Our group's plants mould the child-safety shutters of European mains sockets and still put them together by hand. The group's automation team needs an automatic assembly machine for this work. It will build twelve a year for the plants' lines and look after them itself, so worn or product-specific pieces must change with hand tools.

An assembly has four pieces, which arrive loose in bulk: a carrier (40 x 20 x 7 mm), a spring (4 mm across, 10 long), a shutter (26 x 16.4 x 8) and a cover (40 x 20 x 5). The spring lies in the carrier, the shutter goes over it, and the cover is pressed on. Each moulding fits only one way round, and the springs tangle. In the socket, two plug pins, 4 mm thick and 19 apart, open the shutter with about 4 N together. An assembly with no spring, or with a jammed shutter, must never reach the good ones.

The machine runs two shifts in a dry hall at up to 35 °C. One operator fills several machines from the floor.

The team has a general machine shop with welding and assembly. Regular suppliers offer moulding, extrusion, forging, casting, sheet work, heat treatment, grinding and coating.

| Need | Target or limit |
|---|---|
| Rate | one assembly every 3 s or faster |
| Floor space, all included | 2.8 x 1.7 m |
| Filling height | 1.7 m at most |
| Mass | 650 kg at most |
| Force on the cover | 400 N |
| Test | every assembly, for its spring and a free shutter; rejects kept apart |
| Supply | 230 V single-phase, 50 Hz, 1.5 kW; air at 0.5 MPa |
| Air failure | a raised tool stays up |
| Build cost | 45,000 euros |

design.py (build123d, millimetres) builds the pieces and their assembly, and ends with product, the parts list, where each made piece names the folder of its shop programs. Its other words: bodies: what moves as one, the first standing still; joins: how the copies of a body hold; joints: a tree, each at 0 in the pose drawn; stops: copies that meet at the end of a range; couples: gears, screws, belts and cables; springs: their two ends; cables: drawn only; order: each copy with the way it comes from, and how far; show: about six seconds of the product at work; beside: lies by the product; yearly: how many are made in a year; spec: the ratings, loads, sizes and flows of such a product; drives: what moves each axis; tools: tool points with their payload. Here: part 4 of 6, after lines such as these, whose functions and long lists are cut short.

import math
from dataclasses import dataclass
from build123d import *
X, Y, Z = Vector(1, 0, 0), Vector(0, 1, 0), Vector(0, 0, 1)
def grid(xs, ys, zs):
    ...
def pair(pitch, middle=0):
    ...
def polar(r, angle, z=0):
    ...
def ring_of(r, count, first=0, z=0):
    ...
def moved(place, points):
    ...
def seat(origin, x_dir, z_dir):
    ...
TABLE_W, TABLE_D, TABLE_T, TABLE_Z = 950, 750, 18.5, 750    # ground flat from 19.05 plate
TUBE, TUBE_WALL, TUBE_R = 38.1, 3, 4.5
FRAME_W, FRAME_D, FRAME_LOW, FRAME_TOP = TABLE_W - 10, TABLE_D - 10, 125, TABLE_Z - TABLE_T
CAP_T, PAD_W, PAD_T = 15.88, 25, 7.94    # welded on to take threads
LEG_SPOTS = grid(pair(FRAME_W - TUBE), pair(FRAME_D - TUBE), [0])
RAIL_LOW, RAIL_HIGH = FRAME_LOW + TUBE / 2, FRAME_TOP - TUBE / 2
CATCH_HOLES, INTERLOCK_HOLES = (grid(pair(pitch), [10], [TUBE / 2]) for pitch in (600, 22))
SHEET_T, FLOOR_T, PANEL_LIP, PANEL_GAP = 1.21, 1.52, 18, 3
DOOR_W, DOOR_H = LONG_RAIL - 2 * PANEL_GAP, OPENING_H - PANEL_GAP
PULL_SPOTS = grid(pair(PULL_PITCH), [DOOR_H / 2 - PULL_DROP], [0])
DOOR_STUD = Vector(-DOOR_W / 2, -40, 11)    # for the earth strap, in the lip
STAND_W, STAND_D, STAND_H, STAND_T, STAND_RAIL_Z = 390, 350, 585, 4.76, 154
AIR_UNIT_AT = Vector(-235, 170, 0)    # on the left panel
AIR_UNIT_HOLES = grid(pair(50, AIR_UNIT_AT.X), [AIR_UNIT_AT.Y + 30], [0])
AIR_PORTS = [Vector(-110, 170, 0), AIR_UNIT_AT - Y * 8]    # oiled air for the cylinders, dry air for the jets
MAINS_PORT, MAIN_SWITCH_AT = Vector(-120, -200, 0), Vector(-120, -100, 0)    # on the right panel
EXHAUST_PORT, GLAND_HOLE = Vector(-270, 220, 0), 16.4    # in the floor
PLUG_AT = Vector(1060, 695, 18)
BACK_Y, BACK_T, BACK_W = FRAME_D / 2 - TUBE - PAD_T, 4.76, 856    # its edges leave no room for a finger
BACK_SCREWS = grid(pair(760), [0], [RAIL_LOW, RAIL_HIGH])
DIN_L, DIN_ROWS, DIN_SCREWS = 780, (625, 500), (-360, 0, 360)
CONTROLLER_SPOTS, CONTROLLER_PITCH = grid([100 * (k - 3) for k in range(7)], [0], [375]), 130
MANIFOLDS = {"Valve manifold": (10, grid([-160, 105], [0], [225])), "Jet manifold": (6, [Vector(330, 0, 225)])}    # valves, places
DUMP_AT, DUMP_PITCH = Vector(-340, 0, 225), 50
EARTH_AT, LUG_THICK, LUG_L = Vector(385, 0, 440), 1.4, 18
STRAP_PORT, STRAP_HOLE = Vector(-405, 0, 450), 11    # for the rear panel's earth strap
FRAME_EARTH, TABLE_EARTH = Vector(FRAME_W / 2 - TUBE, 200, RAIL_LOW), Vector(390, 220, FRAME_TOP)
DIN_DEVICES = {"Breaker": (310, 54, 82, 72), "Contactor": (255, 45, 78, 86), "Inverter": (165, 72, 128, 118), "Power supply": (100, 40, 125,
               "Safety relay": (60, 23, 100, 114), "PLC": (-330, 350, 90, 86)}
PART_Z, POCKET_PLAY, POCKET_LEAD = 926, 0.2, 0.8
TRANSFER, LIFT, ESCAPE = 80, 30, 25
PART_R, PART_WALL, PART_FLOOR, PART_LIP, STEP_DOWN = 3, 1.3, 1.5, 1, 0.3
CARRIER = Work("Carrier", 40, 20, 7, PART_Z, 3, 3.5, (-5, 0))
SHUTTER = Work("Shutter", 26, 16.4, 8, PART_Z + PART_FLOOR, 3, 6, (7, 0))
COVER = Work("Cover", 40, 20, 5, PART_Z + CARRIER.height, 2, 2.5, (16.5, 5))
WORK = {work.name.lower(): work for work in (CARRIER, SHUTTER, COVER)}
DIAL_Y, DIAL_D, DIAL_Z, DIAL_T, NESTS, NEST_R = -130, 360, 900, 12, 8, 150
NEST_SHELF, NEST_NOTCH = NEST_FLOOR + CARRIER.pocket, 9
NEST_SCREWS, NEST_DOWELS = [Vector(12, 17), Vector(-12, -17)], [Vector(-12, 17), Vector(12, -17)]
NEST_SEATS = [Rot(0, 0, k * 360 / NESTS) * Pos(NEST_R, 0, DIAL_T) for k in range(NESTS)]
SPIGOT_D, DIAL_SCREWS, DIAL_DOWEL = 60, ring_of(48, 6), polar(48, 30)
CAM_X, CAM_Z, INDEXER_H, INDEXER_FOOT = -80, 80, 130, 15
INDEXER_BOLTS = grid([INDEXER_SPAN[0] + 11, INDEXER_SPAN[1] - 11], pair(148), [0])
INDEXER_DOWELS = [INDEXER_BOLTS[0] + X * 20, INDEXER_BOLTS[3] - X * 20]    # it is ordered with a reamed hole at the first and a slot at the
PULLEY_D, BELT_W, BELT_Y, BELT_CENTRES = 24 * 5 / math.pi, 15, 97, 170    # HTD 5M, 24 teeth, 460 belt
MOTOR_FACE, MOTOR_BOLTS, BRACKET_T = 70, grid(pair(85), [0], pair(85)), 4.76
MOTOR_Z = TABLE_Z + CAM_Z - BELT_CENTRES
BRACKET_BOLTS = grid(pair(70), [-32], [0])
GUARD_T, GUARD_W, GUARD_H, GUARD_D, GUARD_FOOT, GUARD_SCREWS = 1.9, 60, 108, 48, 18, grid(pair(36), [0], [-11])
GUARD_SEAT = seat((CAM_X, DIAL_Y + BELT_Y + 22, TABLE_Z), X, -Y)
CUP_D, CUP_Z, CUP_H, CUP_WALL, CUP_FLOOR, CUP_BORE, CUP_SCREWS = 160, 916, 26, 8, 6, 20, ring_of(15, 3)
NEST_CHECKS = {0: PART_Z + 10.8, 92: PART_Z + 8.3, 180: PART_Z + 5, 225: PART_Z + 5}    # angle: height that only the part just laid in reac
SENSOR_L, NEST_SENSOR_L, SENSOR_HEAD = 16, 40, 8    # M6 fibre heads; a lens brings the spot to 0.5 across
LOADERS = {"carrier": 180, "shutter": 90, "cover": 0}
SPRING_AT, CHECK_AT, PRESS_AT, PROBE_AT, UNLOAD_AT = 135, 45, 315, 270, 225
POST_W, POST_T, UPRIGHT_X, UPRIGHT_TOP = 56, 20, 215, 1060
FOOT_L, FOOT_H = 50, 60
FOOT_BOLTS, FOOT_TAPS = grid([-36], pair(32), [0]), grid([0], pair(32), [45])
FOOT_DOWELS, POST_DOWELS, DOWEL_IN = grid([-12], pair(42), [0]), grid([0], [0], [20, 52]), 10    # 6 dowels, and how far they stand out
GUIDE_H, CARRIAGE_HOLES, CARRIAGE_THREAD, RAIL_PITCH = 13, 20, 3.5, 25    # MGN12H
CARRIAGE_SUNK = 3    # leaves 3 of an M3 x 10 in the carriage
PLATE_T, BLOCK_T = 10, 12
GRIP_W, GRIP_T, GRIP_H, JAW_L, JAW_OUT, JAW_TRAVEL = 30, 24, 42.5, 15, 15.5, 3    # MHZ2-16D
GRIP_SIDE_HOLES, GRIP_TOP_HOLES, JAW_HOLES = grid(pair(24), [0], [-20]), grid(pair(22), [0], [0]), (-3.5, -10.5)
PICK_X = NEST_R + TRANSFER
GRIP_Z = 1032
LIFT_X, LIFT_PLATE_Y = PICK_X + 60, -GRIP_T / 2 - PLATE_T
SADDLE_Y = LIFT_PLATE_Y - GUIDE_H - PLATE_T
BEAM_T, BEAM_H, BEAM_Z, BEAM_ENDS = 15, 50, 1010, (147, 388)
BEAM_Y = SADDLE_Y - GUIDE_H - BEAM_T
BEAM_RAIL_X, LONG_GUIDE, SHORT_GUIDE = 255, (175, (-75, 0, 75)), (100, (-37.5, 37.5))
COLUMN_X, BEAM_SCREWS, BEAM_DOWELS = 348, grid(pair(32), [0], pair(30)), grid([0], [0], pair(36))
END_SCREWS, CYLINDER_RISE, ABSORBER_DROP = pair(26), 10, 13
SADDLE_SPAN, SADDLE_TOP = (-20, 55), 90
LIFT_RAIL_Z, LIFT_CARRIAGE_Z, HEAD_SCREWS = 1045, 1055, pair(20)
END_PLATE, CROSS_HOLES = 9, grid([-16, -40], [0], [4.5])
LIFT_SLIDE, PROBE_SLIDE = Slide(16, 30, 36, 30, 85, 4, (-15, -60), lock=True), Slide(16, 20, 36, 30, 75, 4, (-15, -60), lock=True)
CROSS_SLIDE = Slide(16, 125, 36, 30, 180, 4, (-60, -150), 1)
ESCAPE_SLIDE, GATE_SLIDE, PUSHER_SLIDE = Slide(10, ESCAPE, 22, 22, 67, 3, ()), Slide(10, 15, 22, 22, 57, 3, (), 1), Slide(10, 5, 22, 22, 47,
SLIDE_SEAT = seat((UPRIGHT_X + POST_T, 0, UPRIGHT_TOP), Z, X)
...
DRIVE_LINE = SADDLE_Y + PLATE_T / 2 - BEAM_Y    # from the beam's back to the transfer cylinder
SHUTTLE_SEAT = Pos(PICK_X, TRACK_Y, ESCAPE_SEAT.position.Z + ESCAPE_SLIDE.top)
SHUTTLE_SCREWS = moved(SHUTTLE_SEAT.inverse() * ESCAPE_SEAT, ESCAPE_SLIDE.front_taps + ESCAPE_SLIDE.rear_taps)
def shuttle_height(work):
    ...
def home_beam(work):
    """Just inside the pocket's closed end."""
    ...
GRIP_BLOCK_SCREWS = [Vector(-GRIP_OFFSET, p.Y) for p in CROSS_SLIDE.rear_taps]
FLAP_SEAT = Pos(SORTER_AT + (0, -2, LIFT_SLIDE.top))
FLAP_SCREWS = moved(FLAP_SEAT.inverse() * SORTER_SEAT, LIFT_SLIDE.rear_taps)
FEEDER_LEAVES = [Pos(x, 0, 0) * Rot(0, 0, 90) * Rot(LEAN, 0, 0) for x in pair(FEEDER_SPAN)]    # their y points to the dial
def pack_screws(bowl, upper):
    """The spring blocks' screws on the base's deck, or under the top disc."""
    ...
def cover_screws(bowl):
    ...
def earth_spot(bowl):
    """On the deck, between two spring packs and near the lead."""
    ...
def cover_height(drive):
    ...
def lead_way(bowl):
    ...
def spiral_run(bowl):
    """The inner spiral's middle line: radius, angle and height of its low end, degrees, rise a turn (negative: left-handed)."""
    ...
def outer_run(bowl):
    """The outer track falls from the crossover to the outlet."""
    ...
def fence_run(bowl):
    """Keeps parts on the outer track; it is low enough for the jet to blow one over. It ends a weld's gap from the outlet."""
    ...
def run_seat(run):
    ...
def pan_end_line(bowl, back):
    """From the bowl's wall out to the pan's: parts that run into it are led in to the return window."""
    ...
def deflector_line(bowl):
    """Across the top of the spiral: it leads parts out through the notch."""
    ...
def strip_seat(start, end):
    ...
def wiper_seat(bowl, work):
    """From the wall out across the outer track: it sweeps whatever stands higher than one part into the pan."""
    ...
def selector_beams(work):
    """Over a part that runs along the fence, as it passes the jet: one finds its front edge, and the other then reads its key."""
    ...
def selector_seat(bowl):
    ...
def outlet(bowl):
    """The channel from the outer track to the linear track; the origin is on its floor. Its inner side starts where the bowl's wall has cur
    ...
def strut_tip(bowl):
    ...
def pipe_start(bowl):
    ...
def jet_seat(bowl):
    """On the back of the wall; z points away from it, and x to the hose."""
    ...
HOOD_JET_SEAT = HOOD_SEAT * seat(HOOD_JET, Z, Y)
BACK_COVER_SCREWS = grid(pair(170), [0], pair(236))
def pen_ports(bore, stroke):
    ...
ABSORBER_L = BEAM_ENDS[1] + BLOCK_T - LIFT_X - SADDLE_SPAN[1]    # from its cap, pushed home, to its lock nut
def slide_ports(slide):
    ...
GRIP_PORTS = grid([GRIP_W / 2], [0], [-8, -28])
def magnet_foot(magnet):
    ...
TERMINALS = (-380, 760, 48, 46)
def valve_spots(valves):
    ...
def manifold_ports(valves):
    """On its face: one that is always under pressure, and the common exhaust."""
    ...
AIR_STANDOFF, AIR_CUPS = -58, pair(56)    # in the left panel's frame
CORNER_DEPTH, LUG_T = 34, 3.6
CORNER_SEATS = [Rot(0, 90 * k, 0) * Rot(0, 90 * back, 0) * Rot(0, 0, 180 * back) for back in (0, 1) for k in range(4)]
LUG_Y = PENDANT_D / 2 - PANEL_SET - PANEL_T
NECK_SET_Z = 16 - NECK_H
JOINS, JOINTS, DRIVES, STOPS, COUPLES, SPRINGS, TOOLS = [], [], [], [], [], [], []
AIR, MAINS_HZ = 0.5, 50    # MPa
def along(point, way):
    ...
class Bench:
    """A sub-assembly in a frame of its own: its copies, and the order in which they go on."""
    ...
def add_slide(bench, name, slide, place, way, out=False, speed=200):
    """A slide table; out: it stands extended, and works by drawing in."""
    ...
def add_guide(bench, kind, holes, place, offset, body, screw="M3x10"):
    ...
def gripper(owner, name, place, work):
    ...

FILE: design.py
def stand_up(bench, station_bench, post_seat, detour=()):
    """Sets a finished station against its foot, and dowels it; detour: the way round what is there."""
    bench.fit(station_bench, Z, 520)
    world = station_bench.frame * post_seat
    bench.exit = [Vector(station_bench.way(move)) for move in detour]
    bench.dowels("6x30", moved(world, POST_DOWELS), Plane(world).x_dir, station_bench.steps[0]["put"][0])
    bench.screws("M8x35", moved(world, FOOT_TAPS), Plane(world).x_dir, POST_T)
    bench.exit = []


def weld(*pairs):
    JOINS.extend([a, b, "weld"] for a, b in pairs)


def level(bench, spots, sunk=0):
    """Feet and their lock nuts; sunk: how much lower the frame is set on them."""
    bench.each("Nut M16", [along(p + Z * (FRAME_LOW - CAP_T), -Z) for p in spots], -Z)
    bench.each("Levelling foot", [Pos(p + Z * sunk) for p in spots], -Z)


def welded_frame(bench, leg, spots, rails):
    """Four capped legs, and rails between them: (piece, place, its two legs). All MIG welded."""
    legs = []
    for k, spot in enumerate(spots):
        legs.append(bench.put(leg, Pos(spot + Z * FRAME_LOW)))
        weld((legs[k], bench.put("Foot cap", Pos(spot + Z * (FRAME_LOW - CAP_T)), -Z)))
    names = []
    for piece, place, ends in rails:
        names.append(bench.put(piece, place, Vector(place.position.X, place.position.Y).normalized()))
        weld(*((names[-1], legs[k]) for k in ends))
    return legs, names


FRONT, REAR = seat((0, -FRAME_D / 2, FRAME_LOW + TUBE + DOOR_H / 2), -X, Y), seat((0, FRAME_D / 2, FRAME_LOW + TUBE + DOOR_H / 2), X, -Y)
LEFT_WALL, RIGHT_WALL = (seat((side * FRAME_W / 2, 0, (FRAME_LOW + FRAME_TOP) / 2), Y * -side, X * -side) for side in (-1, 1))


def cabinet(main):
    bench = main.aside("cabinet")
    x, y = LEG_SPOTS[3].X, LEG_SPOTS[3].Y
    door_rails = [Pos(0, side * y, z) * Rot(0, 0, 90 + 90 * side) * Rot(0, 180 * (z == RAIL_HIGH), 0) for side in (-1, 1) for z in (RAIL_LOW, RAIL_HIGH)]
    rails = [("Long rail", place, (k // 2, k // 2 + 2)) for k, place in enumerate(door_rails)]
    rails += [("Side rail", Pos(side * x, 0, z) * Rot(0, 0, 90), (1 + side, 2 + side)) for side in (-1, 1) for z in (RAIL_LOW, RAIL_HIGH)]
    legs, names = welded_frame(bench, "Cabinet leg", LEG_SPOTS, rails)
    for leg, spot in zip(legs, LEG_SPOTS):
        weld((leg, bench.put("Top cap", Pos(spot + Z * (FRAME_TOP - CAP_T)))))
    for spot in BACK_SCREWS:
        weld((bench.put("Backplate pad", seat(spot + Y * (BACK_Y + PAD_T), X, -Y), -Y), names[2 + (spot.Z == RAIL_HIGH)]))
    weld((bench.put("Earth pad", seat(FRAME_EARTH, Y, -X), -X), names[6]))
    floor = bench.put("Cabinet floor", Pos(0, 0, FRAME_LOW - FLOOR_T), -Z)
    left, right = bench.put("Left panel", LEFT_WALL, -X), bench.put("Right panel", RIGHT_WALL, X)
    weld((floor, names[0]), (floor, names[2]), (left, names[4]), (left, names[5]), (right, names[6]), (right, names[7]))
    level(bench, LEG_SPOTS)
    bench.put("Silencer", along(EXHAUST_PORT + Z * (FRAME_LOW - FLOOR_T), -Z), -Z, travel=20)
    bench.put("Gland nut", Pos(EXHAUST_PORT + Z * FRAME_LOW))
    bench.exit = [X * -60, Z * 700]
    bench.earth("frame", FRAME_EARTH - X * PAD_T, -X, Z)
    catches = []
    for place in door_rails:
        way = Plane(place).z_dir
        bench.exit = [Plane(place).y_dir * -120]
        catches += bench.each("Magnet catch", [place * Pos(p) for p in CATCH_HOLES], way, travel=20)
        holes = CATCH_HOLES
        if place is door_rails[1]:    # taking the front panel off stops the machine; the backplate closes the rear
            bench.put("Interlock switch", place * Pos(sum(INTERLOCK_HOLES) / 2), way, travel=20)
            holes = holes + INTERLOCK_HOLES
        bench.exit = [Plane(place).y_dir * 60]
        bench.screws("M3x6", moved(place, holes), way, 3, kind="Button screw")
    main.fit(bench)
    return catches, left


def control_panel(main):
    face = Pos(0, BACK_Y - BACK_T, 0)
    bench = main.aside("control panel", face)
    plate = bench.put("Backplate", Location())
    JOINS.append([bench.put("Strap grommet", along(STRAP_PORT, -Y), -Y, travel=10), plate, "press"])
    rails = bench.each("DIN rail", [Pos(0, 0, z) for z in DIN_ROWS], -Y)
    bench.screws("M4x6", grid(DIN_SCREWS, [0], DIN_ROWS), -Y, 1, kind="Button screw")
    for piece, (x, *_) in DIN_DEVICES.items():
        JOINS.append([bench.put(piece, Pos(x, 0, DIN_ROWS[0]), -X, travel=DIN_L), rails[0], "clamp"])
    JOINS.append([bench.put("Terminal strip", Pos(TERMINALS[0], 0, DIN_ROWS[1]), -X, travel=DIN_L), rails[1], "clamp"])
    bench.each("Feeder controller", map(Pos, CONTROLLER_SPOTS), -Y)
    bench.screws("M4x6", [p + Z * z for p in CONTROLLER_SPOTS for z in pair(CONTROLLER_PITCH)], -Y, 2, kind="Button screw")
    for piece, (valves, spots) in MANIFOLDS.items():
        bench.each(piece, map(Pos, spots), -Y)
        bench.screws("M4x25", [p + q for p in spots for q in manifold_screws(valves)], -Y, 20.5)
    bench.put("Dump valve", Pos(DUMP_AT), -Y)
    bench.screws("M4x8", [DUMP_AT + Z * z for z in pair(DUMP_PITCH)], -Y, 3, kind="Button screw")
    bench.earth("backplate", EARTH_AT, -Y, Z, screw="M4x6")
    main.exit = [Z * 700]
    main.fit(bench, -Y, 40)
    for screw in moved(face, BACK_SCREWS):
        main.exit = [Y * -300, Z * 700] if screw.Z < RAIL_LOW + TUBE else [Z * 100]
        main.screws("M6x12", [screw], -Y, kind="Button screw")
    main.exit = []


def table(main, left_panel):
    top = Z * TABLE_Z
    plate = main.put("Table", Pos(top))
    main.screws("M10x30", shifted(LEG_SPOTS, top), Z)
    JOINS.extend([grommet, plate, "press"] for grommet in main.each("Grommet", [Pos(p + top) for p in GROMMET_SPOTS]))
    JOINS.extend([grommet, left_panel, "press"] for grommet in main.each("Grommet", [LEFT_WALL * Pos(p) * Rot(180, 0, 0) for p in AIR_PORTS], -X))
    main.put("Cable gland", RIGHT_WALL * Pos(MAINS_PORT) * Rot(180, 0, 0), X)
    main.put("Gland nut", RIGHT_WALL * Pos(MAINS_PORT + Z * SHEET_T), -X)
    main.put("Main switch", RIGHT_WALL * Pos(MAIN_SWITCH_AT) * Rot(180, 0, 0), X)
    main.put("Switch nut", RIGHT_WALL * Pos(MAIN_SWITCH_AT + Z * SHEET_T), -X)
    air = LEFT_WALL * Pos(AIR_UNIT_AT)
    main.step([main.copy("Air unit body", air), main.copy("Air unit knob", air * along((AIR_CUPS[0], 22, AIR_STANDOFF), Y)),
               *(main.copy("Air unit cup", air * along((x, -22, AIR_STANDOFF), Y)) for x in AIR_CUPS)], -X)
    main.exit = [X * 60, Y * -700]
    main.screws("M5x12", moved(LEFT_WALL, AIR_UNIT_HOLES), X, SHEET_T, kind="Button screw")
    main.exit = [Z * -420, X * -60, Y * -700]
    main.earth("table", TABLE_EARTH, -Z, -Y)
    main.exit = []
    main.dowels("6x20", [p for s in STATION_SEATS for p in moved(s, FOOT_DOWELS)], Z, plate)
    main.dowels("6x30", moved(INDEXER_SEAT, INDEXER_DOWELS), Z, plate, INDEXER_FOOT)
    main.each("Upright foot", FOOT_SEATS)
    main.screws("M8x65", [p for s in FOOT_SEATS for p in moved(s, FOOT_BOLTS)], Z, FOOT_H - 8.5)
    anvil = moved(station(PRESS_AT), [Vector(NEST_R, 0, TABLE_Z)])
    main.screws("M8x30", anvil + [Vector(p.X, p.Y, TABLE_Z) for p in shifted(SORTER_POSTS, SORTER_AT)], Z, 15, kind="Stud")
    main.put("Anvil", Pos(anvil[0]))


def lay(bench, piece, place, on, body):
    name = bench.put(piece, place, Z, body)
    JOINS.append([name, on, "rests"])
    return name


def dial(main):
    cam, shaft = seat((CAM_X, DIAL_Y, TABLE_Z + CAM_Z), X, Y), seat((CAM_X, DIAL_Y + MOTOR_FACE, MOTOR_Z), X, Y)
    _, turret, _, camshaft = main.step([main.copy("Indexer housing", INDEXER_SEAT), *(main.copy(f"Indexer {piece}", INDEXER_SEAT, "dial") for piece in ("turret", "clutch")),
                                        main.copy("Indexer cam", cam, "camshaft")], Z)
    main.screws("M10x30", moved(INDEXER_SEAT, INDEXER_BOLTS), Z, INDEXER_FOOT)
    main.exit = [Z * -120, Y * -560]
    main.put("Motor bracket", BRACKET_SEAT, -Z, travel=10)
    main.screws("M8x20", moved(BRACKET_SEAT, BRACKET_BOLTS), -Z, BRACKET_T)
    motor = main.step([main.copy("Gearmotor", shaft), main.copy("Gearmotor shaft", shaft, "motor shaft")], -Y, 44)
    main.exit = [Z * -220, Y * -560]
    main.screws("M8x20", shifted(MOTOR_BOLTS, shaft.position), Y, BRACKET_T)
    pulleys = []
    for body, z in (("camshaft", TABLE_Z + CAM_Z), ("motor shaft", MOTOR_Z)):
        place = seat((CAM_X, DIAL_Y + BELT_Y, z), X, Y)
        main.exit = [Z * -220, Y * -560] if z < TABLE_Z else []
        pulleys.append(main.put("Pulley", place, Y, body, 26))
        main.screws("M4x6", moved(place, [Vector(7.5, 0, 12)]), X, 6, body, "Set screw")
        main.joint(body, "hinge", "frame", place.position, Y)
    main.exit = []
    belt = main.copy("Belt", Pos(CAM_X, DIAL_Y + BELT_Y, MOTOR_Z + BELT_CENTRES / 2))
    main.steps.append({"put": [belt], "in_place": "threaded"})
    main.put("Belt guard", GUARD_SEAT, Y, travel=GUARD_D + 2)
    main.screws("M5x10", moved(GUARD_SEAT, GUARD_SCREWS), Z, GUARD_T, kind="Button screw")
    main.joint("dial", "hinge", "frame", (0, DIAL_Y, DIAL_Z), -Z)
    # One turn of the cam is one step: 270 degrees of drive and 90 of dwell. The ratio is their mean
    COUPLES.extend([{"follows": "camshaft", "drive": "dial", "ratio": NESTS, "between": [camshaft, turret], "unit": True},
                    {"follows": "motor shaft", "drive": "camshaft", "between": pulleys[::-1], "belt": belt}])
    # The clutch passes 12 N m: at the cam's steepest ratio, 3.4:1, that is 3.5 of the 5.5 N m that the belt bears. A step in 0.48 s asks 3 N m.
    # The motor's brake, 2 N m, stops it in 0.05 s.
    DRIVES.append({"joint": "dial", "by": motor, "rated": 10, "peak": 12, "speed": 90, "brake": True})
    bench = main.aside("dial plate", Pos(0, DIAL_Y, DIAL_Z), "dial")
    plate = bench.put("Dial", Location())
    bench.dowels("5x20", [p for s in NEST_SEATS for p in moved(s, NEST_DOWELS)], Z, plate)
    nests = bench.each("Nest", NEST_SEATS)
    bench.screws("M4x25", [p for s in NEST_SEATS for p in moved(s, NEST_SCREWS)], Z, NEST_SHELF)
    # The clutch's spigot centres the dial, and this dowel clocks it in the clutch's slot
    bench.dowels("6x20", [DIAL_DOWEL], Z, plate)
    main.fit(bench, Z, 60)
    main.screws("M6x16", moved(bench.frame, DIAL_SCREWS), Z, DIAL_T - 6.5, "dial")
    for angle in (SPRING_AT, LOADERS["shutter"], LOADERS["cover"], UNLOAD_AT):
        place = station(angle) * Pos(NEST_R, 0, PART_Z)
        carrier = lay(main, "Shutter carrier", place, nests[angle * NESTS // 360], "dial")
        if angle in LOADERS.values():
            lay(main, "Shutter spring", place * SPRING_SEAT, carrier, "dial")
        if angle == LOADERS["cover"]:
            lay(main, "Shutter", place * Pos(0, 0, PART_FLOOR), carrier, "dial")
    cup = Pos(0, DIAL_Y, CUP_Z)
    main.put("Sensor cup", cup)
    main.screws("M4x12", moved(cup, CUP_SCREWS), Z, CUP_FLOOR)
    for angle, z in NEST_CHECKS.items():
        main.put("Nest sensor", station(angle) * along((CUP_D / 2 - CUP_WALL - 0.2, 0, z), -X), -polar(1, angle), travel=NEST_SENSOR_L + 2)

def escapement(main, name, angle):
    bench, body = main.aside(f"{name} separator", station(angle)), f"{name} escapement"
    bench.put("Escapement post", ESCAPE_POST_SEAT)
    add_slide(bench, body, ESCAPE_SLIDE, ESCAPE_SEAT, -X, speed=170)
    bench.screws("M3x30", moved(ESCAPE_SEAT, CROSS_HOLES), -X, ESCAPE_SLIDE.width / 2)
    work = WORK[name]
    pocket = bench.put(f"{work.name} shuttle", SHUTTLE_SEAT, Z, body)
    bench.screws("M3x25" if work is COVER else "M3x20", moved(SHUTTLE_SEAT, SHUTTLE_SCREWS), Z, shuttle_height(work), body)
    lay(bench, "Shutter" if work is SHUTTER else f"Shutter {name}", Pos(PICK_X, TRACK_Y, work.level), pocket, body)
    stand_up(main, bench, ESCAPE_POST_SEAT)


def clamp_leaf(bench, drive, leaf, end, side, body=None):
    """A clamp plate and its bolts on one end of a leaf, from one side."""
    place = leaf * Pos(0, side * drive.leaf[1] / 2, end * drive.leaf[2] / 2) * Rot(0, 0, 90 - 90 * side)
    way = Plane(place).y_dir
    bench.put(f"{drive.name} leaf clamp", place, way, body, 20)
    bench.screws("M{}x{}".format(*drive.bolt), moved(place, grid(drive.bolt_xs, [0], [0])), way, drive.clamp, body)


def add_leaf(bench, piece, drive, leaf, side, body):
    """A leaf spring, clamped to the base; its upper end will carry the body."""
    name = bench.put(piece, leaf, Plane(leaf).y_dir * side, travel=20)
    clamp_leaf(bench, drive, leaf, -1, side)
    foot, head = map(bench.point, moved(leaf, grid([0], [0], pair(drive.leaf[2]))))
    SPRINGS.append({"copy": name, "from": ["frame", foot], "to": [body, head]})
    return name


def add_magnet(bench, upper, kind, magnet, z):
    """The coil on the base, and its armature under what it shakes."""
    coil = bench.put(f"{kind} magnet", Pos(0, 0, z))
    bench.screws(f"M{magnet.screw}x{16 if magnet.screw == 4 else 30}", shifted(magnet.bolts, Z * z), Z, magnet_foot(magnet))
    armature = upper.put(f"{kind} armature", Pos(0, 0, z + magnet.height), -Z)
    upper.screws(f"M{magnet.screw}x{12 if magnet.screw == 4 else 25}", shifted(magnet.armature_bolts, Z * (z + magnet.height)), -Z, magnet.screw)
    return [coil, armature]


def linear_feeder(main, name, angle):
    body, work = f"{name} track", WORK[name]
    bench = main.aside(f"{name} linear feeder", station(angle) * Pos(FEEDER_X, TRACK_Y, work.feeder_z))
    upper = bench.aside("bar", body=body)
    bench.put("Feeder base", Location())
    upper.put("Feeder bar", Location())
    magnet = add_magnet(bench, upper, "Track", TRACK_MAGNET, -FEEDER_GAP / 2)
    bench.earth(f"{name} base", BASE_EARTH, Z, -Y)
    upper.earth(f"{name} bar", BAR_EARTH, -Z, -Y)
    for leaf, side in zip(FEEDER_LEAVES, (1, -1)):
        add_leaf(bench, "Small leaf spring", SMALL, leaf, side, body)
    bench.fit(upper, Y, 60)
    for leaf, side in zip(FEEDER_LEAVES, (1, -1)):
        clamp_leaf(bench, SMALL, leaf, 1, side, body)
    for side in (-1, 1):
        cover = bench.put("Feeder cover", Pos(0, side * (FEEDER_W + SHEET_T) / 2 - SHEET_T / 2, 0), Y * side)
        JOINS.append([bench.put("Lead bush", along(Y * side * FEEDER_W / 2, Y * side), Y * side, travel=20), cover, "snap"])
        bench.screws("M4x8", FEEDER_COVER_SCREWS, Y * side, FEEDER_W / 2 + SHEET_T, kind="Button screw")
    plate = Z * (FEEDER_PLATE_SEAT.position.Z - work.feeder_z)
    bench.each(f"{work.name} feeder post", [Pos(p + plate + Z * FEEDER_PLATE_T) for p in FEEDER_POSTS], -Z)
    bench.put("Feeder plate", Pos(plate), -Z)
    bench.screws("M8x65" if work is COVER else "M8x60", shifted(FEEDER_POSTS, plate + Z * 8.5), -Z)
    bench.screws("M8x20", shifted(FEEDER_JACKS, plate), Z, 20 - JACK_GAP, kind="Set screw")
    floor = Z * (work.floor - work.feeder_z)
    rim, fork = floor + Z * (work.height + HEADROOM), floor + TRACK_BEAM
    bench.put(f"{work.name} track", Pos(floor), Z, body)
    bench.screws("M4x12", shifted(TRACK_SCREWS, floor), Z, -4.5, body)
    bench.put("Track strip", Pos(rim), Z, body)
    bench.screws("M3x8", shifted(STRIP_SCREWS, rim), Z, STRIP_T, body, "Button screw")
    bench.put("Sensor fork", Pos(fork), Y, body)
    bench.screws("M4x14", [fork - Z * TRACK_FLOOR / 2], Y, TRACK_W / 2 - TRACK_BEAM.Y + 8, body)
    for way in (Z, -Z):
        bench.put("Fibre sensor", along(fork + way * sum(SENSOR_FORK), way), way, body, 20)
    bench.joint(body, "slide", "frame", (0, 0, FEEDER_GAP / 2), Vector(-COS, 0, SIN), pair(2 * TRACK_SWING))
    force = round(TRACK_MAGNET.pull * SIN)
    DRIVES.append({"joint": body, "by": magnet, "rated": force, "peak": round(1.3 * force), "speed": round(TRACK_SWING * math.tau * MAINS_HZ)})
    main.fit(bench)
    main.screws("M8x30", moved(station(angle) * FEEDER_PLATE_SEAT, FEEDER_PLATE_BOLTS), Z, FEEDER_PLATE_T)
    side = Plane(station(angle)).y_dir
    main.put("Home bracket", station(angle), side, travel=50)
    main.screws("M4x12", moved(station(angle), shifted(HOME_SCREWS, Y * (TRACK_Y + POST_W / 2))), side, HOME_T)
    main.put("Spot sensor", station(angle) * Pos(home_beam(work)), travel=20)


TRANSFER_SEAT = seat((BEAM_ENDS[1] + BLOCK_T, BEAM_Y + DRIVE_LINE, BEAM_Z + CYLINDER_RISE), Z, -X)
LIFT_SEAT = seat((LIFT_X, LIFT_PLATE_Y + PLATE_T / 2, BEAM_Z + SADDLE_TOP + BLOCK_T), -X, -Z)


def loader(main, name, angle):
    transfer, lift = f"{name} transfer", f"{name} lift"
    bench = main.aside(f"{name} loader", station(angle))
    column = bench.put("Column", COLUMN_SEAT)
    bench.put("Beam", Pos(0, BEAM_Y, BEAM_Z), Y)
    bench.dowels("6x30", shifted(BEAM_DOWELS, Vector(COLUMN_X, BEAM_Y, BEAM_Z)), -Y, column)
    bench.screws("M6x35", shifted(BEAM_SCREWS, Vector(COLUMN_X, BEAM_Y, BEAM_Z)), -Y, POST_T)
    add_guide(bench, "Transfer", LONG_GUIDE[1], seat((BEAM_RAIL_X, BEAM_Y + BEAM_T, BEAM_Z), X, Y), LIFT_X - BEAM_RAIL_X, transfer)
    saddle = Vector(LIFT_X, SADDLE_Y, BEAM_Z)
    plate = bench.put("Saddle", Pos(saddle), Y, transfer)
    bench.screws("M3x10", shifted(CARRIAGE, saddle), Y, PLATE_T - CARRIAGE_SUNK, transfer)
    bench.put("Floating joint", along(saddle + (SADDLE_SPAN[1], PLATE_T / 2, CYLINDER_RISE), X), X, transfer)
    for piece, x, way in (("Stop block", BEAM_ENDS[0], -X), ("Cylinder bracket", BEAM_ENDS[1], X)):
        bench.put(piece, Pos(x - BLOCK_T * (way.X < 0), BEAM_Y, BEAM_Z), way)
        bench.screws("M5x20", grid([x], [BEAM_Y + BEAM_T / 2], [BEAM_Z + z for z in END_SCREWS]), way, BLOCK_T)
        bench.put("Shock absorber", along(Vector(x, BEAM_Y + DRIVE_LINE, BEAM_Z - ABSORBER_DROP) + way * (BLOCK_T - ABSORBER_L), way), way)
    parts = bench.step([bench.copy("Transfer cylinder", TRANSFER_SEAT), bench.copy("Transfer rod", TRANSFER_SEAT, transfer)], X)
    bench.cylinder(transfer, "frame", saddle - Y * GUIDE_H / 2, -X, TRANSFER, parts, 16, 300)
    bench.body = transfer
    add_guide(bench, "Lift", SHORT_GUIDE[1], seat((LIFT_X, SADDLE_Y + PLATE_T, LIFT_RAIL_Z), Z, Y), LIFT_CARRIAGE_Z - LIFT_RAIL_Z, lift)
    carriage = Vector(LIFT_X, LIFT_PLATE_Y, LIFT_CARRIAGE_Z)
    bench.put("Lift plate", Pos(carriage), Y, lift)
    bench.screws("M3x10", shifted(CARRIAGE, carriage), Y, PLATE_T - CARRIAGE_SUNK, lift)
    head = saddle + (0, PLATE_T / 2, SADDLE_TOP)
    bench.put("Lift head", Pos(head))
    bench.screws("M4x20", shifted(grid(HEAD_SCREWS, [0], [0]), head), Z, BLOCK_T)
    # The rod's thread and its lock nut set the fingertips' height, and the absorbers' set the transfer's ends
    parts = bench.step([bench.copy("Lift cylinder", LIFT_SEAT), bench.copy("Lift rod", LIFT_SEAT, lift)], Z)
    bench.cylinder(lift, transfer, carriage - Y * GUIDE_H / 2, -Z, LIFT, parts, 12, 200)
    bench.body = lift
    bench.fit(gripper(bench, name, Pos(PICK_X, 0, GRIP_Z), WORK[name]), Y, 60)
    bench.screws("M3x30", shifted(GRIP_SIDE_HOLES, Vector(PICK_X, 0, GRIP_Z)), Y, GRIP_T / 2)
    stand_up(main, bench, COLUMN_SEAT)


def slide_station(main, name, angle, slide):
    """An upright with a vertical slide on its outer face."""
    bench = main.aside(f"{name} station", station(angle))
    bench.put("Slide upright", UPRIGHT_SEAT)
    add_slide(bench, name, slide, SLIDE_SEAT, X, out=True)
    bench.screws("M4x20", moved(SLIDE_SEAT, slide.underside), -X, POST_T - 5)
    bench.body = name
    return bench


def prober(main, name, angle):
    bench = slide_station(main, name, angle, PROBE_SLIDE)
    if name == "probe":
        bench.put("Stripper", Location(), -X, "frame")
        bench.screws("M5x12", shifted(STRIPPER_SCREWS, X * UPRIGHT_X), -X, STRIPPER_T, "frame", "Button screw")
    head = bench.aside("head")
    guide, pins = head.put(f"{name.capitalize()} holder", Pos(HOLDER_X, 0, HOLDER_TOP)), PINS[name]
    head.put("Spot sensor", along((HOLDER_X + BLOCK_T / 2, 0, pins[0].Z + PIN_BEAM), X), X)
    for side, tip in zip(("inner pin", "outer pin") if len(pins) > 1 else ["pin"], pins):
        body, collar = f"{name} {side}", tip + Z * (PROBE_TIP_L + PROBE_COLLAR)
        bushes = [head.put("Pin bush", along(tip + Z * z, -way), way, travel=20) for z, way in ((PROBE_CLIP - HOLDER_FLANGE, -Z), (PROBE_CLIP, Z))]
        JOINS.extend([bush, guide, "press"] for bush in bushes)
        spring = head.put(f"{name.capitalize()} spring", Pos(collar), -Z)
        pin = head.put("Probe pin", Pos(tip), -Z, body)
        clip = head.put("E clip", Pos(tip + Z * PROBE_CLIP) * Rot(0, 0, 90), -Y, body, 30)
        head.joint(body, "slide", name, collar + Z * (PROBE_SPRING + HOLDER_FLANGE / 2), Z, (0, PROBE_YIELD), holds_by="load")
        STOPS.extend([{"joint": body, "at": 0, "between": [clip, guide]}, {"joint": body, "at": PROBE_YIELD, "between": [pin, bushes[0]]}])
        SPRINGS.append({"copy": spring, "from": [name, head.point(collar + Z * PROBE_SPRING)], "to": [body, head.point(collar)]})
    head.put("Probe arm", Pos(ARM_X, 0, HOLDER_TOP))
    head.screws("M5x25", shifted(HOLDER_SCREWS, Vector(HOLDER_X, 0, HOLDER_TOP)), Z, ARM_T)
    bench.fit(head, Z, 200)
    bench.screws("M4x20", shifted(ARM_HOLES, Vector(ARM_X, 0, HOLDER_TOP)), Z, ARM_T)
    stand_up(main, bench, UPRIGHT_SEAT)


def inserter(main):
    bench = slide_station(main, "spring inserter", SPRING_AT, LIFT_SLIDE)
    head = bench.aside("head")
    head.put("Inserter plate", Pos(INSERTER_AT))
    add_slide(head, "spring pusher", PUSHER_SLIDE, PUSHER_SEAT, -Y, speed=50)
    head.screws("M3x30", moved(PUSHER_SEAT, CROSS_HOLES), -Y, PUSHER_SLIDE.width / 2)
    taps = moved(PUSHER_SEAT, PUSHER_SLIDE.front_taps)
    head.put("Pusher blade", Pos((taps[0] + taps[1]) / 2), -X, "spring pusher")
    head.screws("M3x14", taps, -X, BLADE_T, "spring pusher")
    foot = NOSE_SEAT.position + BLADE_SPRING_FOOT
    nose = head.aside("nose")
    nose.put("Spring nose", NOSE_SEAT)
    spring = nose.put("Blade spring", Pos(foot), travel=30)
    head.fit(nose, -Z, 120)
    SPRINGS.append({"copy": spring, "from": ["spring inserter", head.point(foot)], "to": ["spring pusher", head.point(foot + Z * BLADE_SPRING_L)]})
    head.screws("M3x20", moved(NOSE_SEAT, NOSE_SCREWS), -Y, NOSE_W / 2)
    head.put("Tube fitting", NOSE_SEAT * along(NOSE_PORT, NOSE_WAY), NOSE_WAY, travel=20)
    head.put("Inserter arm", Pos(ARM_X, 0, ARM_Z))
    head.screws("M5x25", shifted(INSERTER_SCREWS, INSERTER_AT), Z, ARM_T)
    bench.fit(head, Z, 200)
    bench.screws("M4x20", shifted(ARM_HOLES, Vector(ARM_X, 0, ARM_Z)), Z, ARM_T)
    stand_up(main, bench, INSERTER_FOOT_SEAT, (Y * 55, X * 90, Z * 600))


PRESS_SEAT = Pos(NEST_R, 0, UPRIGHT_TOP + PRESS_HEAD_T)


def press(main):
    bench = main.aside("press station", station(PRESS_AT))
    bench.put("Press upright", UPRIGHT_SEAT)
    add_guide(bench, "Lift", SHORT_GUIDE[1], seat((UPRIGHT_X, 0, PRESS_RAIL_Z), Z, -X), PRESS_CARRIAGE_Z - PRESS_RAIL_Z, "press")
    ram = Vector(UPRIGHT_X - GUIDE_H, 0, PRESS_CARRIAGE_Z)
    bench.put("Ram", Pos(ram), -X, "press")
    bench.screws("M3x14", shifted(grid([0], pair(CARRIAGE_HOLES), pair(CARRIAGE_HOLES)), ram), -X, RAM_BACK, "press")
    under = Vector(NEST_R, 0, RAM_TOP - RAM_LEG)
    bench.screws("M8x20", [under], -Z, 11, "press", "Stud")
    bench.put("Punch", Pos(under - Z * PUNCH_L), -Z, "press")
    bench.put("Press head", Pos(NEST_R, 0, UPRIGHT_TOP))
    bench.screws("M6x20", shifted(POST_TOP_TAPS, Vector(UPRIGHT_X, 0, UPRIGHT_TOP)), Z, PRESS_HEAD_T - 8)
    parts = bench.step([bench.copy("Press cylinder", PRESS_SEAT), bench.copy("Press rod", PRESS_SEAT, "press")], Z)
    bench.screws("M5x70", moved(PRESS_SEAT, PRESS_BOLTS), Z, PRESS_BODY_H)
    bench.cylinder("press", "frame", ram + X * GUIDE_H / 2, -Z, PRESS_STROKE, parts, PRESS_BORE, 100, force=round(PRESS_AIR * math.pi * PRESS_BORE ** 2 / 4))
    valve = Pos(UPRIGHT_X + POST_T, 0, VALVE_Z)
    bench.put("Press valve", valve, X)
    bench.screws("M3x30", moved(valve, VALVE_HOLES), X, 22)
    stand_up(main, bench, UPRIGHT_SEAT)


def unloader(main):
    bench = slide_station(main, "unload lift", UNLOAD_AT, LIFT_SLIDE)
    head = Bench("unload head", body="unload lift")
    head.put("Unload arm", Pos(UNLOAD_ARM_AT))
    add_slide(head, "unload transfer", CROSS_SLIDE, CROSS_SEAT, -Z, speed=300)
    head.screws("M4x20", moved(CROSS_SEAT, CROSS_SLIDE.underside), Z, ARM_T)
    hand = Bench("unload hand", Pos(UNLOAD_NEST + Z * GRIP_Z), "unload transfer")
    hand.put("Gripper block", Location())
    hand.fit(gripper(hand, "unload", UNLOAD_TURN, CARRIER), -Z, 60)
    hand.screws("M4x25", moved(UNLOAD_TURN, GRIP_TOP_HOLES), Z, GRIP_BLOCK_H - 8)
    head.fit(hand, -Z, 60)
    head.screws("M4x25", moved(hand.frame, shifted(GRIP_BLOCK_SCREWS, Z * 8)), -Z, body="unload transfer")
    bench.fit(head, Z, 200)
    bench.screws("M4x20", shifted(ARM_HOLES, Vector(ARM_X, 0, ARM_Z)), Z, ARM_T)
    stand_up(main, bench, UPRIGHT_SEAT)


def chute(main):
    bench = main.aside("chute")
    weld((bench.put("Chute", CHUTE_SEAT), bench.put("Chute divider", CHUTE_SEAT * Pos(0, 0, SHEET_T))))    # spot welded
    main.put("Chute prop", CHUTE_PROP_SEAT)
    main.screws("M5x10", moved(CHUTE_PROP_SEAT, CHUTE_PROP_SCREWS), Z, CHUTE_PROP_T, kind="Button screw")
    main.put("Chute post", CHUTE_POST_SEAT)
    main.screws("M8x35", moved(CHUTE_POST_SEAT, FOOT_TAPS), -Y, POST_T)
    main.fit(bench)
    main.screws("M5x10", moved(CHUTE_SEAT, CHUTE_SCREWS), -Y, SHEET_T, kind="Button screw")
    posts = shifted(SORTER_POSTS, SORTER_AT)
    main.each("Sorter post", [Pos(p.X, p.Y, TABLE_Z) for p in posts])
    bench = main.aside("sorter")
    bench.put("Sorter plate", Pos(SORTER_AT))
    add_slide(bench, "sorting flap", LIFT_SLIDE, SORTER_SEAT, Z, speed=150)
    bench.screws("M4x12", moved(SORTER_SEAT, LIFT_SLIDE.underside), -Z, BLOCK_T - 5)
    bench.put("Sorting flap", FLAP_SEAT, Z, "sorting flap")
    bench.screws("M4x12", moved(FLAP_SEAT, FLAP_SCREWS), Z, FLAP_T, "sorting flap", "Button screw")
    main.fit(bench)
    main.screws("M6x16", posts, Z, -6.5)


def bowl_weldment(bench, bowl, work):
    """TIG welded, then lined."""
    kind, t = f"{bowl.name} bowl", bowl.drive.sheet
    floor, wall = bench.put(f"{kind} floor", Location()), bench.put(f"{kind} wall", Location(), Z, travel=200)
    pan = Pos(0, 0, bowl.pan[1])
    shelf, pan_floor_ = bench.put(f"{kind} spiral", run_seat(spiral_run(bowl)), Z, travel=200), bench.put(f"{kind} pan floor", pan, -Z)
    weld((floor, wall), (shelf, wall), (pan_floor_, wall), (bench.put(f"{kind} pan wall", pan, -Z, travel=200), pan_floor_))
    weld((bench.put("Air jet", jet_seat(bowl), Plane(jet_seat(bowl)).z_dir, travel=15), wall))
    if bowl.drive is SMALL:
        weld((bench.put("Spring pipe", along(pipe_start(bowl), -X), -X), wall), (bench.put("Spring ledge", Pos(0, 0, bowl.shelf_top - 0.1)), wall))
        out = polar(1, HOOD_AT)
        cheeks = bench.each("Hood cheek", [HOOD_SEAT * Pos(0, y, 0) for y in pair(HOOD_W + SHEET_T)], out)
        bands = bench.each("Hood riser", [HOOD_SEAT, HOOD_SEAT * Pos(0, 0, HOOD_H) * Rot(180, 0, 0)], out) + [bench.put("Spring hood", HOOD_SEAT, out)]
        weld(*((cheek, other) for cheek in cheeks for other in (wall, *bands)), (bench.put("Air jet", HOOD_JET_SEAT, Z.cross(out), travel=15), cheeks[1]))
        return
    for back in (bowl.pan_span[0] + 1.5, bowl.pan_span[1] - 1.5 - bowl.skew):
        weld((bench.put(f"{kind} pan end", strip_seat(*pan_end_line(bowl, back))), pan_floor_))
    weld((bench.put(f"{kind} deflector", strip_seat(*deflector_line(bowl))), shelf))
    outer = bench.put(f"{kind} outer track", run_seat(outer_run(bowl)), Z, travel=200)
    brace = bench.put(f"{kind} gusset", Pos(0, 0, bowl.outlet_z + 4) * Rot(0, 90 - 90 * bowl.hand, 0), -Y)
    channel = bench.put(f"{kind} outlet", Pos(0, -bowl.outlet_r, bowl.outlet_z) * Rot(0, 0, 90 - 90 * bowl.hand), -Y)
    prop = bench.put(f"{kind} strut", seat((0, 0, 0), strut_tip(bowl), Z), -Z)
    weld((prop, wall), (prop, channel))
    fence = bench.put(f"{kind} fence", run_seat(fence_run(bowl)), Z, travel=200)
    weld((brace, wall), (brace, channel), (outer, wall), (fence, outer), (channel, outer))
    weld((bench.put("Wiper", wiper_seat(bowl, work)), wall), (bench.put(f"{work.name} selector", selector_seat(bowl)), wall))
    if bowl is LEFT:
        weld(*((clip, channel) for clip in bench.each("Outlet clip", map(Pos, grid(CLIP_XS, [-bowl.outlet_r - OUTLET_W / 2 - SHEET_T], [bowl.outlet_z + OUTLET_WALL])))))


def bowl_fittings(bench, bowl, work):
    """Each jet's needle valve is set so that it just does its work: about 0.2 N on a moulding."""
    for jet in [jet_seat(bowl)] + [HOOD_JET_SEAT] * (bowl is RAISED):
        bench.put("Blow fitting", jet * Pos(0, 0, JET_L), Plane(jet).z_dir, travel=10)
    if bowl is RAISED:
        JOINS.append([bench.put("Tube union", along(pipe_start(bowl) - X * PIPE_L, -X), -X, travel=20), "Spring pipe-1", "crimp"])
    else:
        bench.each("Spot sensor", [selector_seat(bowl) * Pos(p) for p in selector_beams(work)], travel=20)


def bowl_feeder(main, name, bowl, place):
    drive, kind, body = bowl.drive, f"{bowl.name} bowl", f"{name} bowl"
    bench = main.aside(f"{name} feeder", place)
    upper = bench.aside("top", body=body)
    deck, disc = Pos(0, 0, drive.deck), drive.deck + drive.magnet.height
    bench.put(f"{kind} base", Pos(0, 0, drive.foot[1]))
    bench.each(f"{drive.name} rubber foot", map(Pos, drive.feet), -Z)
    upper.put(f"{kind} disc", Pos(0, 0, disc))
    magnet = add_magnet(bench, upper, drive.name, drive.magnet, drive.deck)
    spot = earth_spot(bowl)
    barrel = -spot.normalized() if drive is SMALL else Z.cross(spot).normalized() * -bowl.hand
    bench.earth(f"{body} base", spot + Z * drive.deck, Z, barrel)
    upper.earth(f"{body} disc", spot + Z * disc, -Z, barrel)
    for side, flip, way, z in ((bench, 0, Z, drive.deck), (upper, 1, -Z, disc)):
        side.each(f"{drive.name} spring block", [deck * pack * Rot(180 * flip, 0, 0) * drive.toe for pack in bowl.packs], way)
        side.screws("M{1}x{2}".format(*drive.block), shifted(pack_screws(bowl, flip), Z * z), way, drive.block_h)
    leaves = [deck * pack * Rot(LEAN, 0, 0) for pack in bowl.packs]
    springs = [add_leaf(bench, bowl.leaf_name, drive, leaf, 1, body) for leaf in leaves]
    bench.fit(upper, Z, 100)
    for leaf in leaves:
        clamp_leaf(bench, drive, leaf, 1, -1, body)
    step, skin = drive.deck - drive.step, bowl.r + COVER_GAP + COVER_PLAY
    if drive is SMALL:
        shell, inward = bench.aside("cover", Pos(0, 0, step)), polar(-1, SLOT_SCREW_AT)
        cover = shell.put(f"{kind} cover", Location())
        JOINS.append([shell.put("Clinch nut M3", along(polar(skin - 0.03, SLOT_SCREW_AT, SLOT_SCREW_Z), inward), inward, travel=5), cover, "press"])
        bench.fit(shell, Z, 220)
        bench.screws("M3x6", [Z * (step + SLOT_SCREW_Z)], -inward, skin + SHEET_T, kind="Button screw")
    else:
        cover = bench.put(f"{kind} cover", Pos(0, 0, step), Z, travel=220)
    for way in cover_screws(bowl):
        bench.screws("M4x8", [Z * (step + COVER_SCREW_Z)], way, skin + SHEET_T, kind="Button screw")
    JOINS.append([bench.put("Lead bush", along(lead_way(bowl) * skin + Z * (step + LEAD_AT * cover_height(drive)), lead_way(bowl)), lead_way(bowl), travel=20), cover, "snap"])
    bench.put(f"{drive.name} hub", Pos(0, 0, drive.top), Z, body)
    dish = bench.aside("dish", Pos(0, 0, drive.top), body)
    bowl_weldment(dish, bowl, WORK.get(name))
    bowl_fittings(dish, bowl, WORK.get(name))
    bench.fit(dish, Z, 60)
    crown = Z * (drive.top + drive.centre[3] + bowl.plate)
    bench.screws("M{}x{}".format(*drive.centre), [crown], Z, body=body)
    if drive is LARGE:
        bench.screws("M8x35", shifted(HUB_SCREWS, crown), Z, body=body)
    lead = round(math.tau * bowl.pack_r * TAN)
    bench.joint(body, "screw", "frame", Z * disc, Z * bowl.hand, pair(2 * bowl.twist), pitch=bowl.hand * lead, flexes=springs[0])
    torque = round(drive.magnet.pull * TAN * bowl.pack_r / 1000, 1)
    DRIVES.append({"joint": body, "by": magnet, "rated": torque, "peak": round(1.3 * torque, 1), "speed": round(bowl.twist * math.tau * MAINS_HZ)})
    main.fit(bench)
    main.each(f"Lock nut M{drive.foot[2]}", [along(p - Z * (STAND_T if drive is LARGE else PLATFORM_T), -Z) for p in moved(place, drive.feet)], -Z, travel=25)


def sunk(name):
    """The rear stand is set lower on its feet, to meet the shutter's track."""
    return FEEDERS[name].floor - WORK[name].floor


def feeder_place(name):
    bowl = FEEDERS[name]
    return station(LOADERS[name]) * Pos(bowl.distance, TRACK_Y - bowl.hand * bowl.outlet_r, STAND_H - sunk(name)) * Rot(0, 0, 90 + 90 * bowl.hand)


def stand(main, name):
    bench = main.aside(f"{name} stand", feeder_place(name) * Pos(0, 0, -STAND_H))
    spots = grid(pair(STAND_W - TUBE), pair(STAND_D - TUBE), [0])
    levels = (STAND_RAIL_Z, STAND_H - STAND_T - TUBE / 2)
    rails = [("Stand long rail", Pos(0, spots[k].Y, z), (k, k + 2)) for k in (0, 1) for z in levels]
    rails += [("Stand short rail", Pos(spots[k].X, 0, z) * Rot(0, 0, 90), (k, k + 1)) for k in (0, 2) for z in levels]
    _, names = welded_frame(bench, "Stand leg", spots, rails)
    top = bench.put("Stand top", Pos(0, 0, STAND_H))
    weld(*((top, rail_) for rail_ in names[1::2]))
    level(bench, spots, sunk(name))
    main.fit(bench, Z, 700)


RAISED_PLACE, GATE_VALVE_SEAT = Pos(RAISED_X, PLATFORM_Y, PLATFORM_Z), PLATFORM_SEATS[0] * Pos(POST_T, 0, GATE_VALVE_Z - TABLE_Z)


def spring_feed(main):
    for place in PLATFORM_SEATS:
        main.put("Platform post", place)
        main.screws("M8x35", moved(place, FOOT_TAPS), Plane(place).x_dir, POST_T)
    main.put("Platform", RAISED_PLACE)
    main.screws("M6x25", [p for s in PLATFORM_SEATS for p in moved(s, POST_TOP_TAPS)], Z, PLATFORM_Z - TABLE_Z)
    bench = main.aside("gate", GATE_SEAT)
    bench.put("Gate plate", Location())
    add_slide(bench, "spring gate", GATE_SLIDE, Location(), Y, speed=100)
    bench.screws("M3x30", CROSS_HOLES, Y, GATE_SLIDE.width / 2)
    bench.put("Gate block", Location(), Y)
    bench.screws("M4x30", GATE_SCREWS, Y, GATE_SLIDE.width / 2)
    bench.put("Tube fitting", Pos(GATE_IN))
    bench.put("Tube fitting", along(GATE_OUT, -Z), -Z)
    bench.put("Blow fitting", seat(BLOW_PORT, Y, Z))
    bench.put("Gate shuttle", Pos(0, 0, GATE_SLIDE.top), Y, "spring gate")
    bench.screws("M3x14", GATE_SLIDE.front_taps, Z, GATE_SHUTTLE_T, "spring gate")
    main.fit(bench, -X)
    main.screws("M6x25", moved(GATE_SEAT, shifted(GATE_MOUNTS, Y * -GATE_SLIDE.width / 2)), -X)
    main.put("Solenoid valve", GATE_VALVE_SEAT, -X)
    main.screws("M3x30", moved(GATE_VALVE_SEAT, VALVE_HOLES), -X, 22)
    bowl_feeder(main, "spring", RAISED, RAISED_PLACE)


def pendant(main):
    base = Vector(PENDANT_AT.X, PENDANT_AT.Y, TABLE_Z)
    bench = main.aside("mast")
    weld((bench.put("Mast flange", Pos(base)), bench.put("Mast", Pos(base + Z * CAP_T))))
    main.fit(bench)
    main.screws("M8x25", shifted(MAST_BOLTS, base), Z, CAP_T)
    bench = main.aside("pendant", Pos(PENDANT_AT))
    bench.step([bench.copy("Pendant case", Location()), *(bench.copy("Pendant corner", s) for s in CORNER_SEATS), bench.copy("Pendant neck", Pos(0, 0, -PENDANT_W / 2)),
                *(bench.copy("Pendant handle", Pos(side * PENDANT_W / 2, -28, -4) * Rot(0, 0, 90 - 90 * side)) for side in (-1, 1))], Z)
    face = Y * (-LUG_Y - PANEL_T)
    bench.put("Pendant panel", Pos(face), -Y)
    bench.screws("M4x8", shifted(PANEL_SCREWS, face), Y, PANEL_T + LUG_T, kind="Button screw")
    bench.step([bench.copy(piece, Pos(face + SCREEN_AT)) for piece in ("Touchscreen", "Touchscreen glass")], -Y)
    bench.screws("M3x10", shifted(SCREEN_SCREWS, face + SCREEN_AT), Y, PANEL_T, kind="Button screw")
    for piece, spot in zip(("Selector switch", "Selector switch", "Stop button"), SWITCH_SPOTS):
        bench.put(piece, seat(face + spot, X, -Y), -Y)
        bench.put("Switch nut", seat(face + spot + Y * PANEL_T, X, Y), Y)
    bench.put("Pendant back", Pos(0, LUG_Y, 0), Y)
    bench.screws("M4x12", BACK_COVER_SCREWS, Y, LUG_Y + PANEL_T, kind="Button screw")
    light, tiers = Z * PENDANT_W / 2, []
    for k, lens in enumerate(("Green lens", "Amber lens", "Red lens")):
        tier = light + Z * (LIGHT_BASE + k * (LIGHT_LENS + LIGHT_RING))
        tiers += [bench.copy(lens, Pos(tier)), bench.copy("Light ring", Pos(tier + Z * LIGHT_LENS))]
    bench.step([bench.copy("Light base", Pos(light)), *tiers], Z)
    bench.screws("M4x12", shifted(LIGHT_SCREWS, light), Z, 6)
    main.fit(bench, Z, 60)
    for angle in (50, 130):
        main.screws("M8x16", [PENDANT_AT + Z * (NECK_SET_Z + 6 - PENDANT_W / 2)], polar(1, angle), MAST_D / 2 + 16, kind="Set screw")

def doors(main, catches):
    for k, (name, place) in enumerate((("front", FRONT), ("rear", REAR))):
        bench = main.aside(f"{name} panel", place)
        panel = bench.put("Door panel", Location())
        JOINS.append([bench.put("Clinch stud M4x10", along(DOOR_STUD, X), -X, travel=20), panel, "press"])
        bench.earth(f"{name} panel", DOOR_STUD + X * SHEET_T, X, Y, screw=None)
        bench.put("Nut M4", along(DOOR_STUD + X * (SHEET_T + LUG_THICK), X), X, travel=20)
        for spot in PULL_SPOTS:
            pull, _ = bench.step([bench.copy(piece, Pos(spot)) for piece in ("Door pull", "Door pull cup")], -Z)
            JOINS.append([pull, panel, "snap"])
        JOINS.extend([panel, catch, "magnet"] for catch in catches[4 * k:4 * k + 4])
        main.fit(bench, Y * (2 * k - 1), 60)


def machine():
    """Screws in the feeders and in all that moves are set with medium thread locker. The stations have no guard."""
    main = Bench("")
    catches, left_panel = cabinet(main)
    control_panel(main)
    table(main, left_panel)
    dial(main)
    for name, angle in LOADERS.items():
        stand(main, name)
        escapement(main, name, angle)
        linear_feeder(main, name, angle)
        loader(main, name, angle)
    chute(main)
    inserter(main)
    prober(main, "check", CHECK_AT)
    press(main)
    prober(main, "probe", PROBE_AT)
    unloader(main)
    spring_feed(main)
    pendant(main)
    for name, bowl in FEEDERS.items():
        bowl_feeder(main, name, bowl, feeder_place(name))
    doors(main, catches)
    main.put("Mains plug", seat(PLUG_AT, Y, X))
    return main.steps


ORDER = machine()


# ================================================================ hoses and cables

CABLES = []
AIR_HOSE, LEAD, FIBRE, POWER = 4, 3.5, 2.2, 6
BEND = 4    # a hose's bend radius, in diameters
LOOP_TOPS = {"carrier": 1170, "shutter": 1150, "cover": 1265}
FACE_Y = BACK_Y - BACK_T
FREE_VALVES, FREE_JETS = ([spot + p + Y * (FACE_Y - 61) for spot in spots for p in valve_spots(valves)] for valves, spots in MANIFOLDS.values())
MANIFOLD_PORTS = [shifted(manifold_ports(valves), spot + Y * FACE_Y) for valves, spots in MANIFOLDS.values() for spot in spots]
TAP_OFFS = [ports[0] for ports in MANIFOLD_PORTS[:2]]
FREE_TERMINALS = [Vector(TERMINALS[0] + 6 + 9 * k, FACE_Y - TERMINALS[3], DIN_ROWS[1]) for k in range(84)]
LANES = [*ring_of(4.6, 6), Vector(), *ring_of(8, 6, 30), *ring_of(9.2, 6)]    # side by side in a grommet


def cable(d, stops, finish="black rubber"):
    """Stops are (point, way, body); where a stop has no way, the cable sweeps through it."""
    through = []
    for k, (point, way, body) in enumerate(stops):
        if way is None:
            way = (point - stops[k - 1][0]).normalized() + (stops[k + 1][0] - point).normalized()
        through.append([body, [round(v, 2) for v in point], [round(v, 3) for v in way.normalized()]])
    CABLES.append({"d": d, "finish": finish, "through": through})


def stop(point, way=None, body="frame", frame=Location()):
    return moved(frame, [Vector(point)])[0], way and moved(frame, [Vector(way)])[0] - frame.position, body


def end_on(place, point, way, d, side, body="frame"):
    """The last two stops: a quarter turn from one side into a port that looks along way."""
    return [stop(Vector(point) + (way + side) * BEND * d, -side, body, place), stop(point, -way, body, place)]


def nearest(free, x):
    return free.pop(min(range(len(free)), key=lambda k: abs(free[k].X - x)))


class Loom:
    """Hoses and leads that leave the control panel, rise through one hole in the table and run on side by side."""

    def __init__(self, frame, hole, *run):
        self.frame, self.hole, self.run, self.count = frame, Vector(hole), run, 0

    def at(self, point, way=None, body="frame"):
        return stop(point, way, body, self.frame)

    def add(self, d, source, stops, alone=False):
        self.lane, self.count = LANES[self.count], self.count + 1
        foot = moved(self.frame, [self.hole + self.lane])[0]
        start = source if isinstance(source, Vector) else nearest(source, foot.X)
        under = [stop((foot.X, 150, 548), Y)] if foot.Y > 200 else [stop((start.X, min(start.Y - 40, 130), start.Z + 15))]
        rise = [stop(foot + Z * z, Z) for z in (590, TABLE_Z + 5)]
        shared = [] if alone else [self.at(Vector(point) + self.lane, way) for point, way in self.run]
        cable(d, [stop(start, -Y), *([stop((start.X, 110, start.Z + 20))] if foot.Y > 200 else []), *under, *rise, *shared, *stops])

    def valve(self, free=FREE_VALVES):
        """The two outlets of a valve of its own."""
        spot = nearest(free, moved(self.frame, [self.hole])[0].X)
        return [spot + Z * z for z in (-9, 7)]

    def hose(self, outlet, *stops, **how):
        self.add(AIR_HOSE, outlet, stops, **how)

    def lead(self, *stops, d=LEAD, **how):
        self.add(d, FREE_TERMINALS, stops, **how)


def slide_lines(loom, slide, place, side, via=lambda k: (), body="frame", wide=1, **how):
    """Two hoses to a slide's throttles, and the lead of its reed switches, from one side (in the slide's frame)."""
    way = Y * slide.ports
    for k, (outlet, port) in enumerate(zip(loom.valve(), slide_ports(slide))):
        loom.hose(outlet, *via(k), *end_on(place, port + way * 16, way, wide * AIR_HOSE, side, body), **how)
    switch = Vector(-slide.length / 2 if slide.bore > 10 else -slide.length + 5, slide.ports * slide.width / 2, slide.height - 3)
    loom.lead(*via(2), *end_on(place, switch, way, wide * (LEAD + 2), side, body), **how)


def gripper_lines(loom, place, body, via):
    for k, (outlet, port) in enumerate(zip(loom.valve(), GRIP_PORTS)):
        loom.hose(outlet, *via(k), *end_on(place, port + X * 10, X, AIR_HOSE + k, Z, body))
    loom.lead(*via(2), *end_on(place, (GRIP_W / 2, 8, -18), X, LEAD + 2, Z, body))


def loader_lines(name, angle):
    frame, transfer, lift = station(angle), f"{name} transfer", f"{name} lift"
    loom = Loom(frame, LOADER_GROMMET, (LOADER_GROMMET + Z * 1020, Z))
    for k, (outlet, port) in enumerate(zip(loom.valve(), pen_ports(16, TRANSFER))):
        loom.hose(outlet, loom.at((325, -84, 1068 + 8 * k)), *end_on(frame * TRANSFER_SEAT, port + X * 16, X, AIR_HOSE, Z))
    loom.lead(loom.at((335, -80, 1084)), *end_on(frame * TRANSFER_SEAT, (3, 12, -22), X, 3 * LEAD, Z))
    top, outlets = LOOP_TOPS[name], loom.valve()
    over = top > LIFT_SEAT.position.Z + 100    # the loom arches over the lift cylinder, or passes beside it
    for k, (port, d) in enumerate(zip([*(p + X * 16 for p in pen_ports(12, LIFT)), Vector(3, 10, -22)], (AIR_HOSE + 2, AIR_HOSE, 3 * LEAD))):
        crest = loom.at((270 + 5 * k, -60, top - 10 * k), (-1, 1, 0), transfer) if over else loom.at((245, -78, 1090 + 25 * (k == 1)), None, transfer)
        (loom.hose if k < 2 else loom.lead)(*outlets[k:k + 1], crest, *end_on(frame * LIFT_SEAT, port, X, d, -Z if over else -Y, transfer))
    gripper_lines(loom, frame * Pos(PICK_X, 0, GRIP_Z), lift, lambda k: [loom.at((325, -36, top - 8 * k), Y, transfer), loom.at((272 + 5 * k, 16, 1070), -Z, lift)])
    slide_lines(loom, ESCAPE_SLIDE, frame * ESCAPE_SEAT, -Z, lambda k: [loom.at((225, -50 + 6 * k, 795))], alone=True)
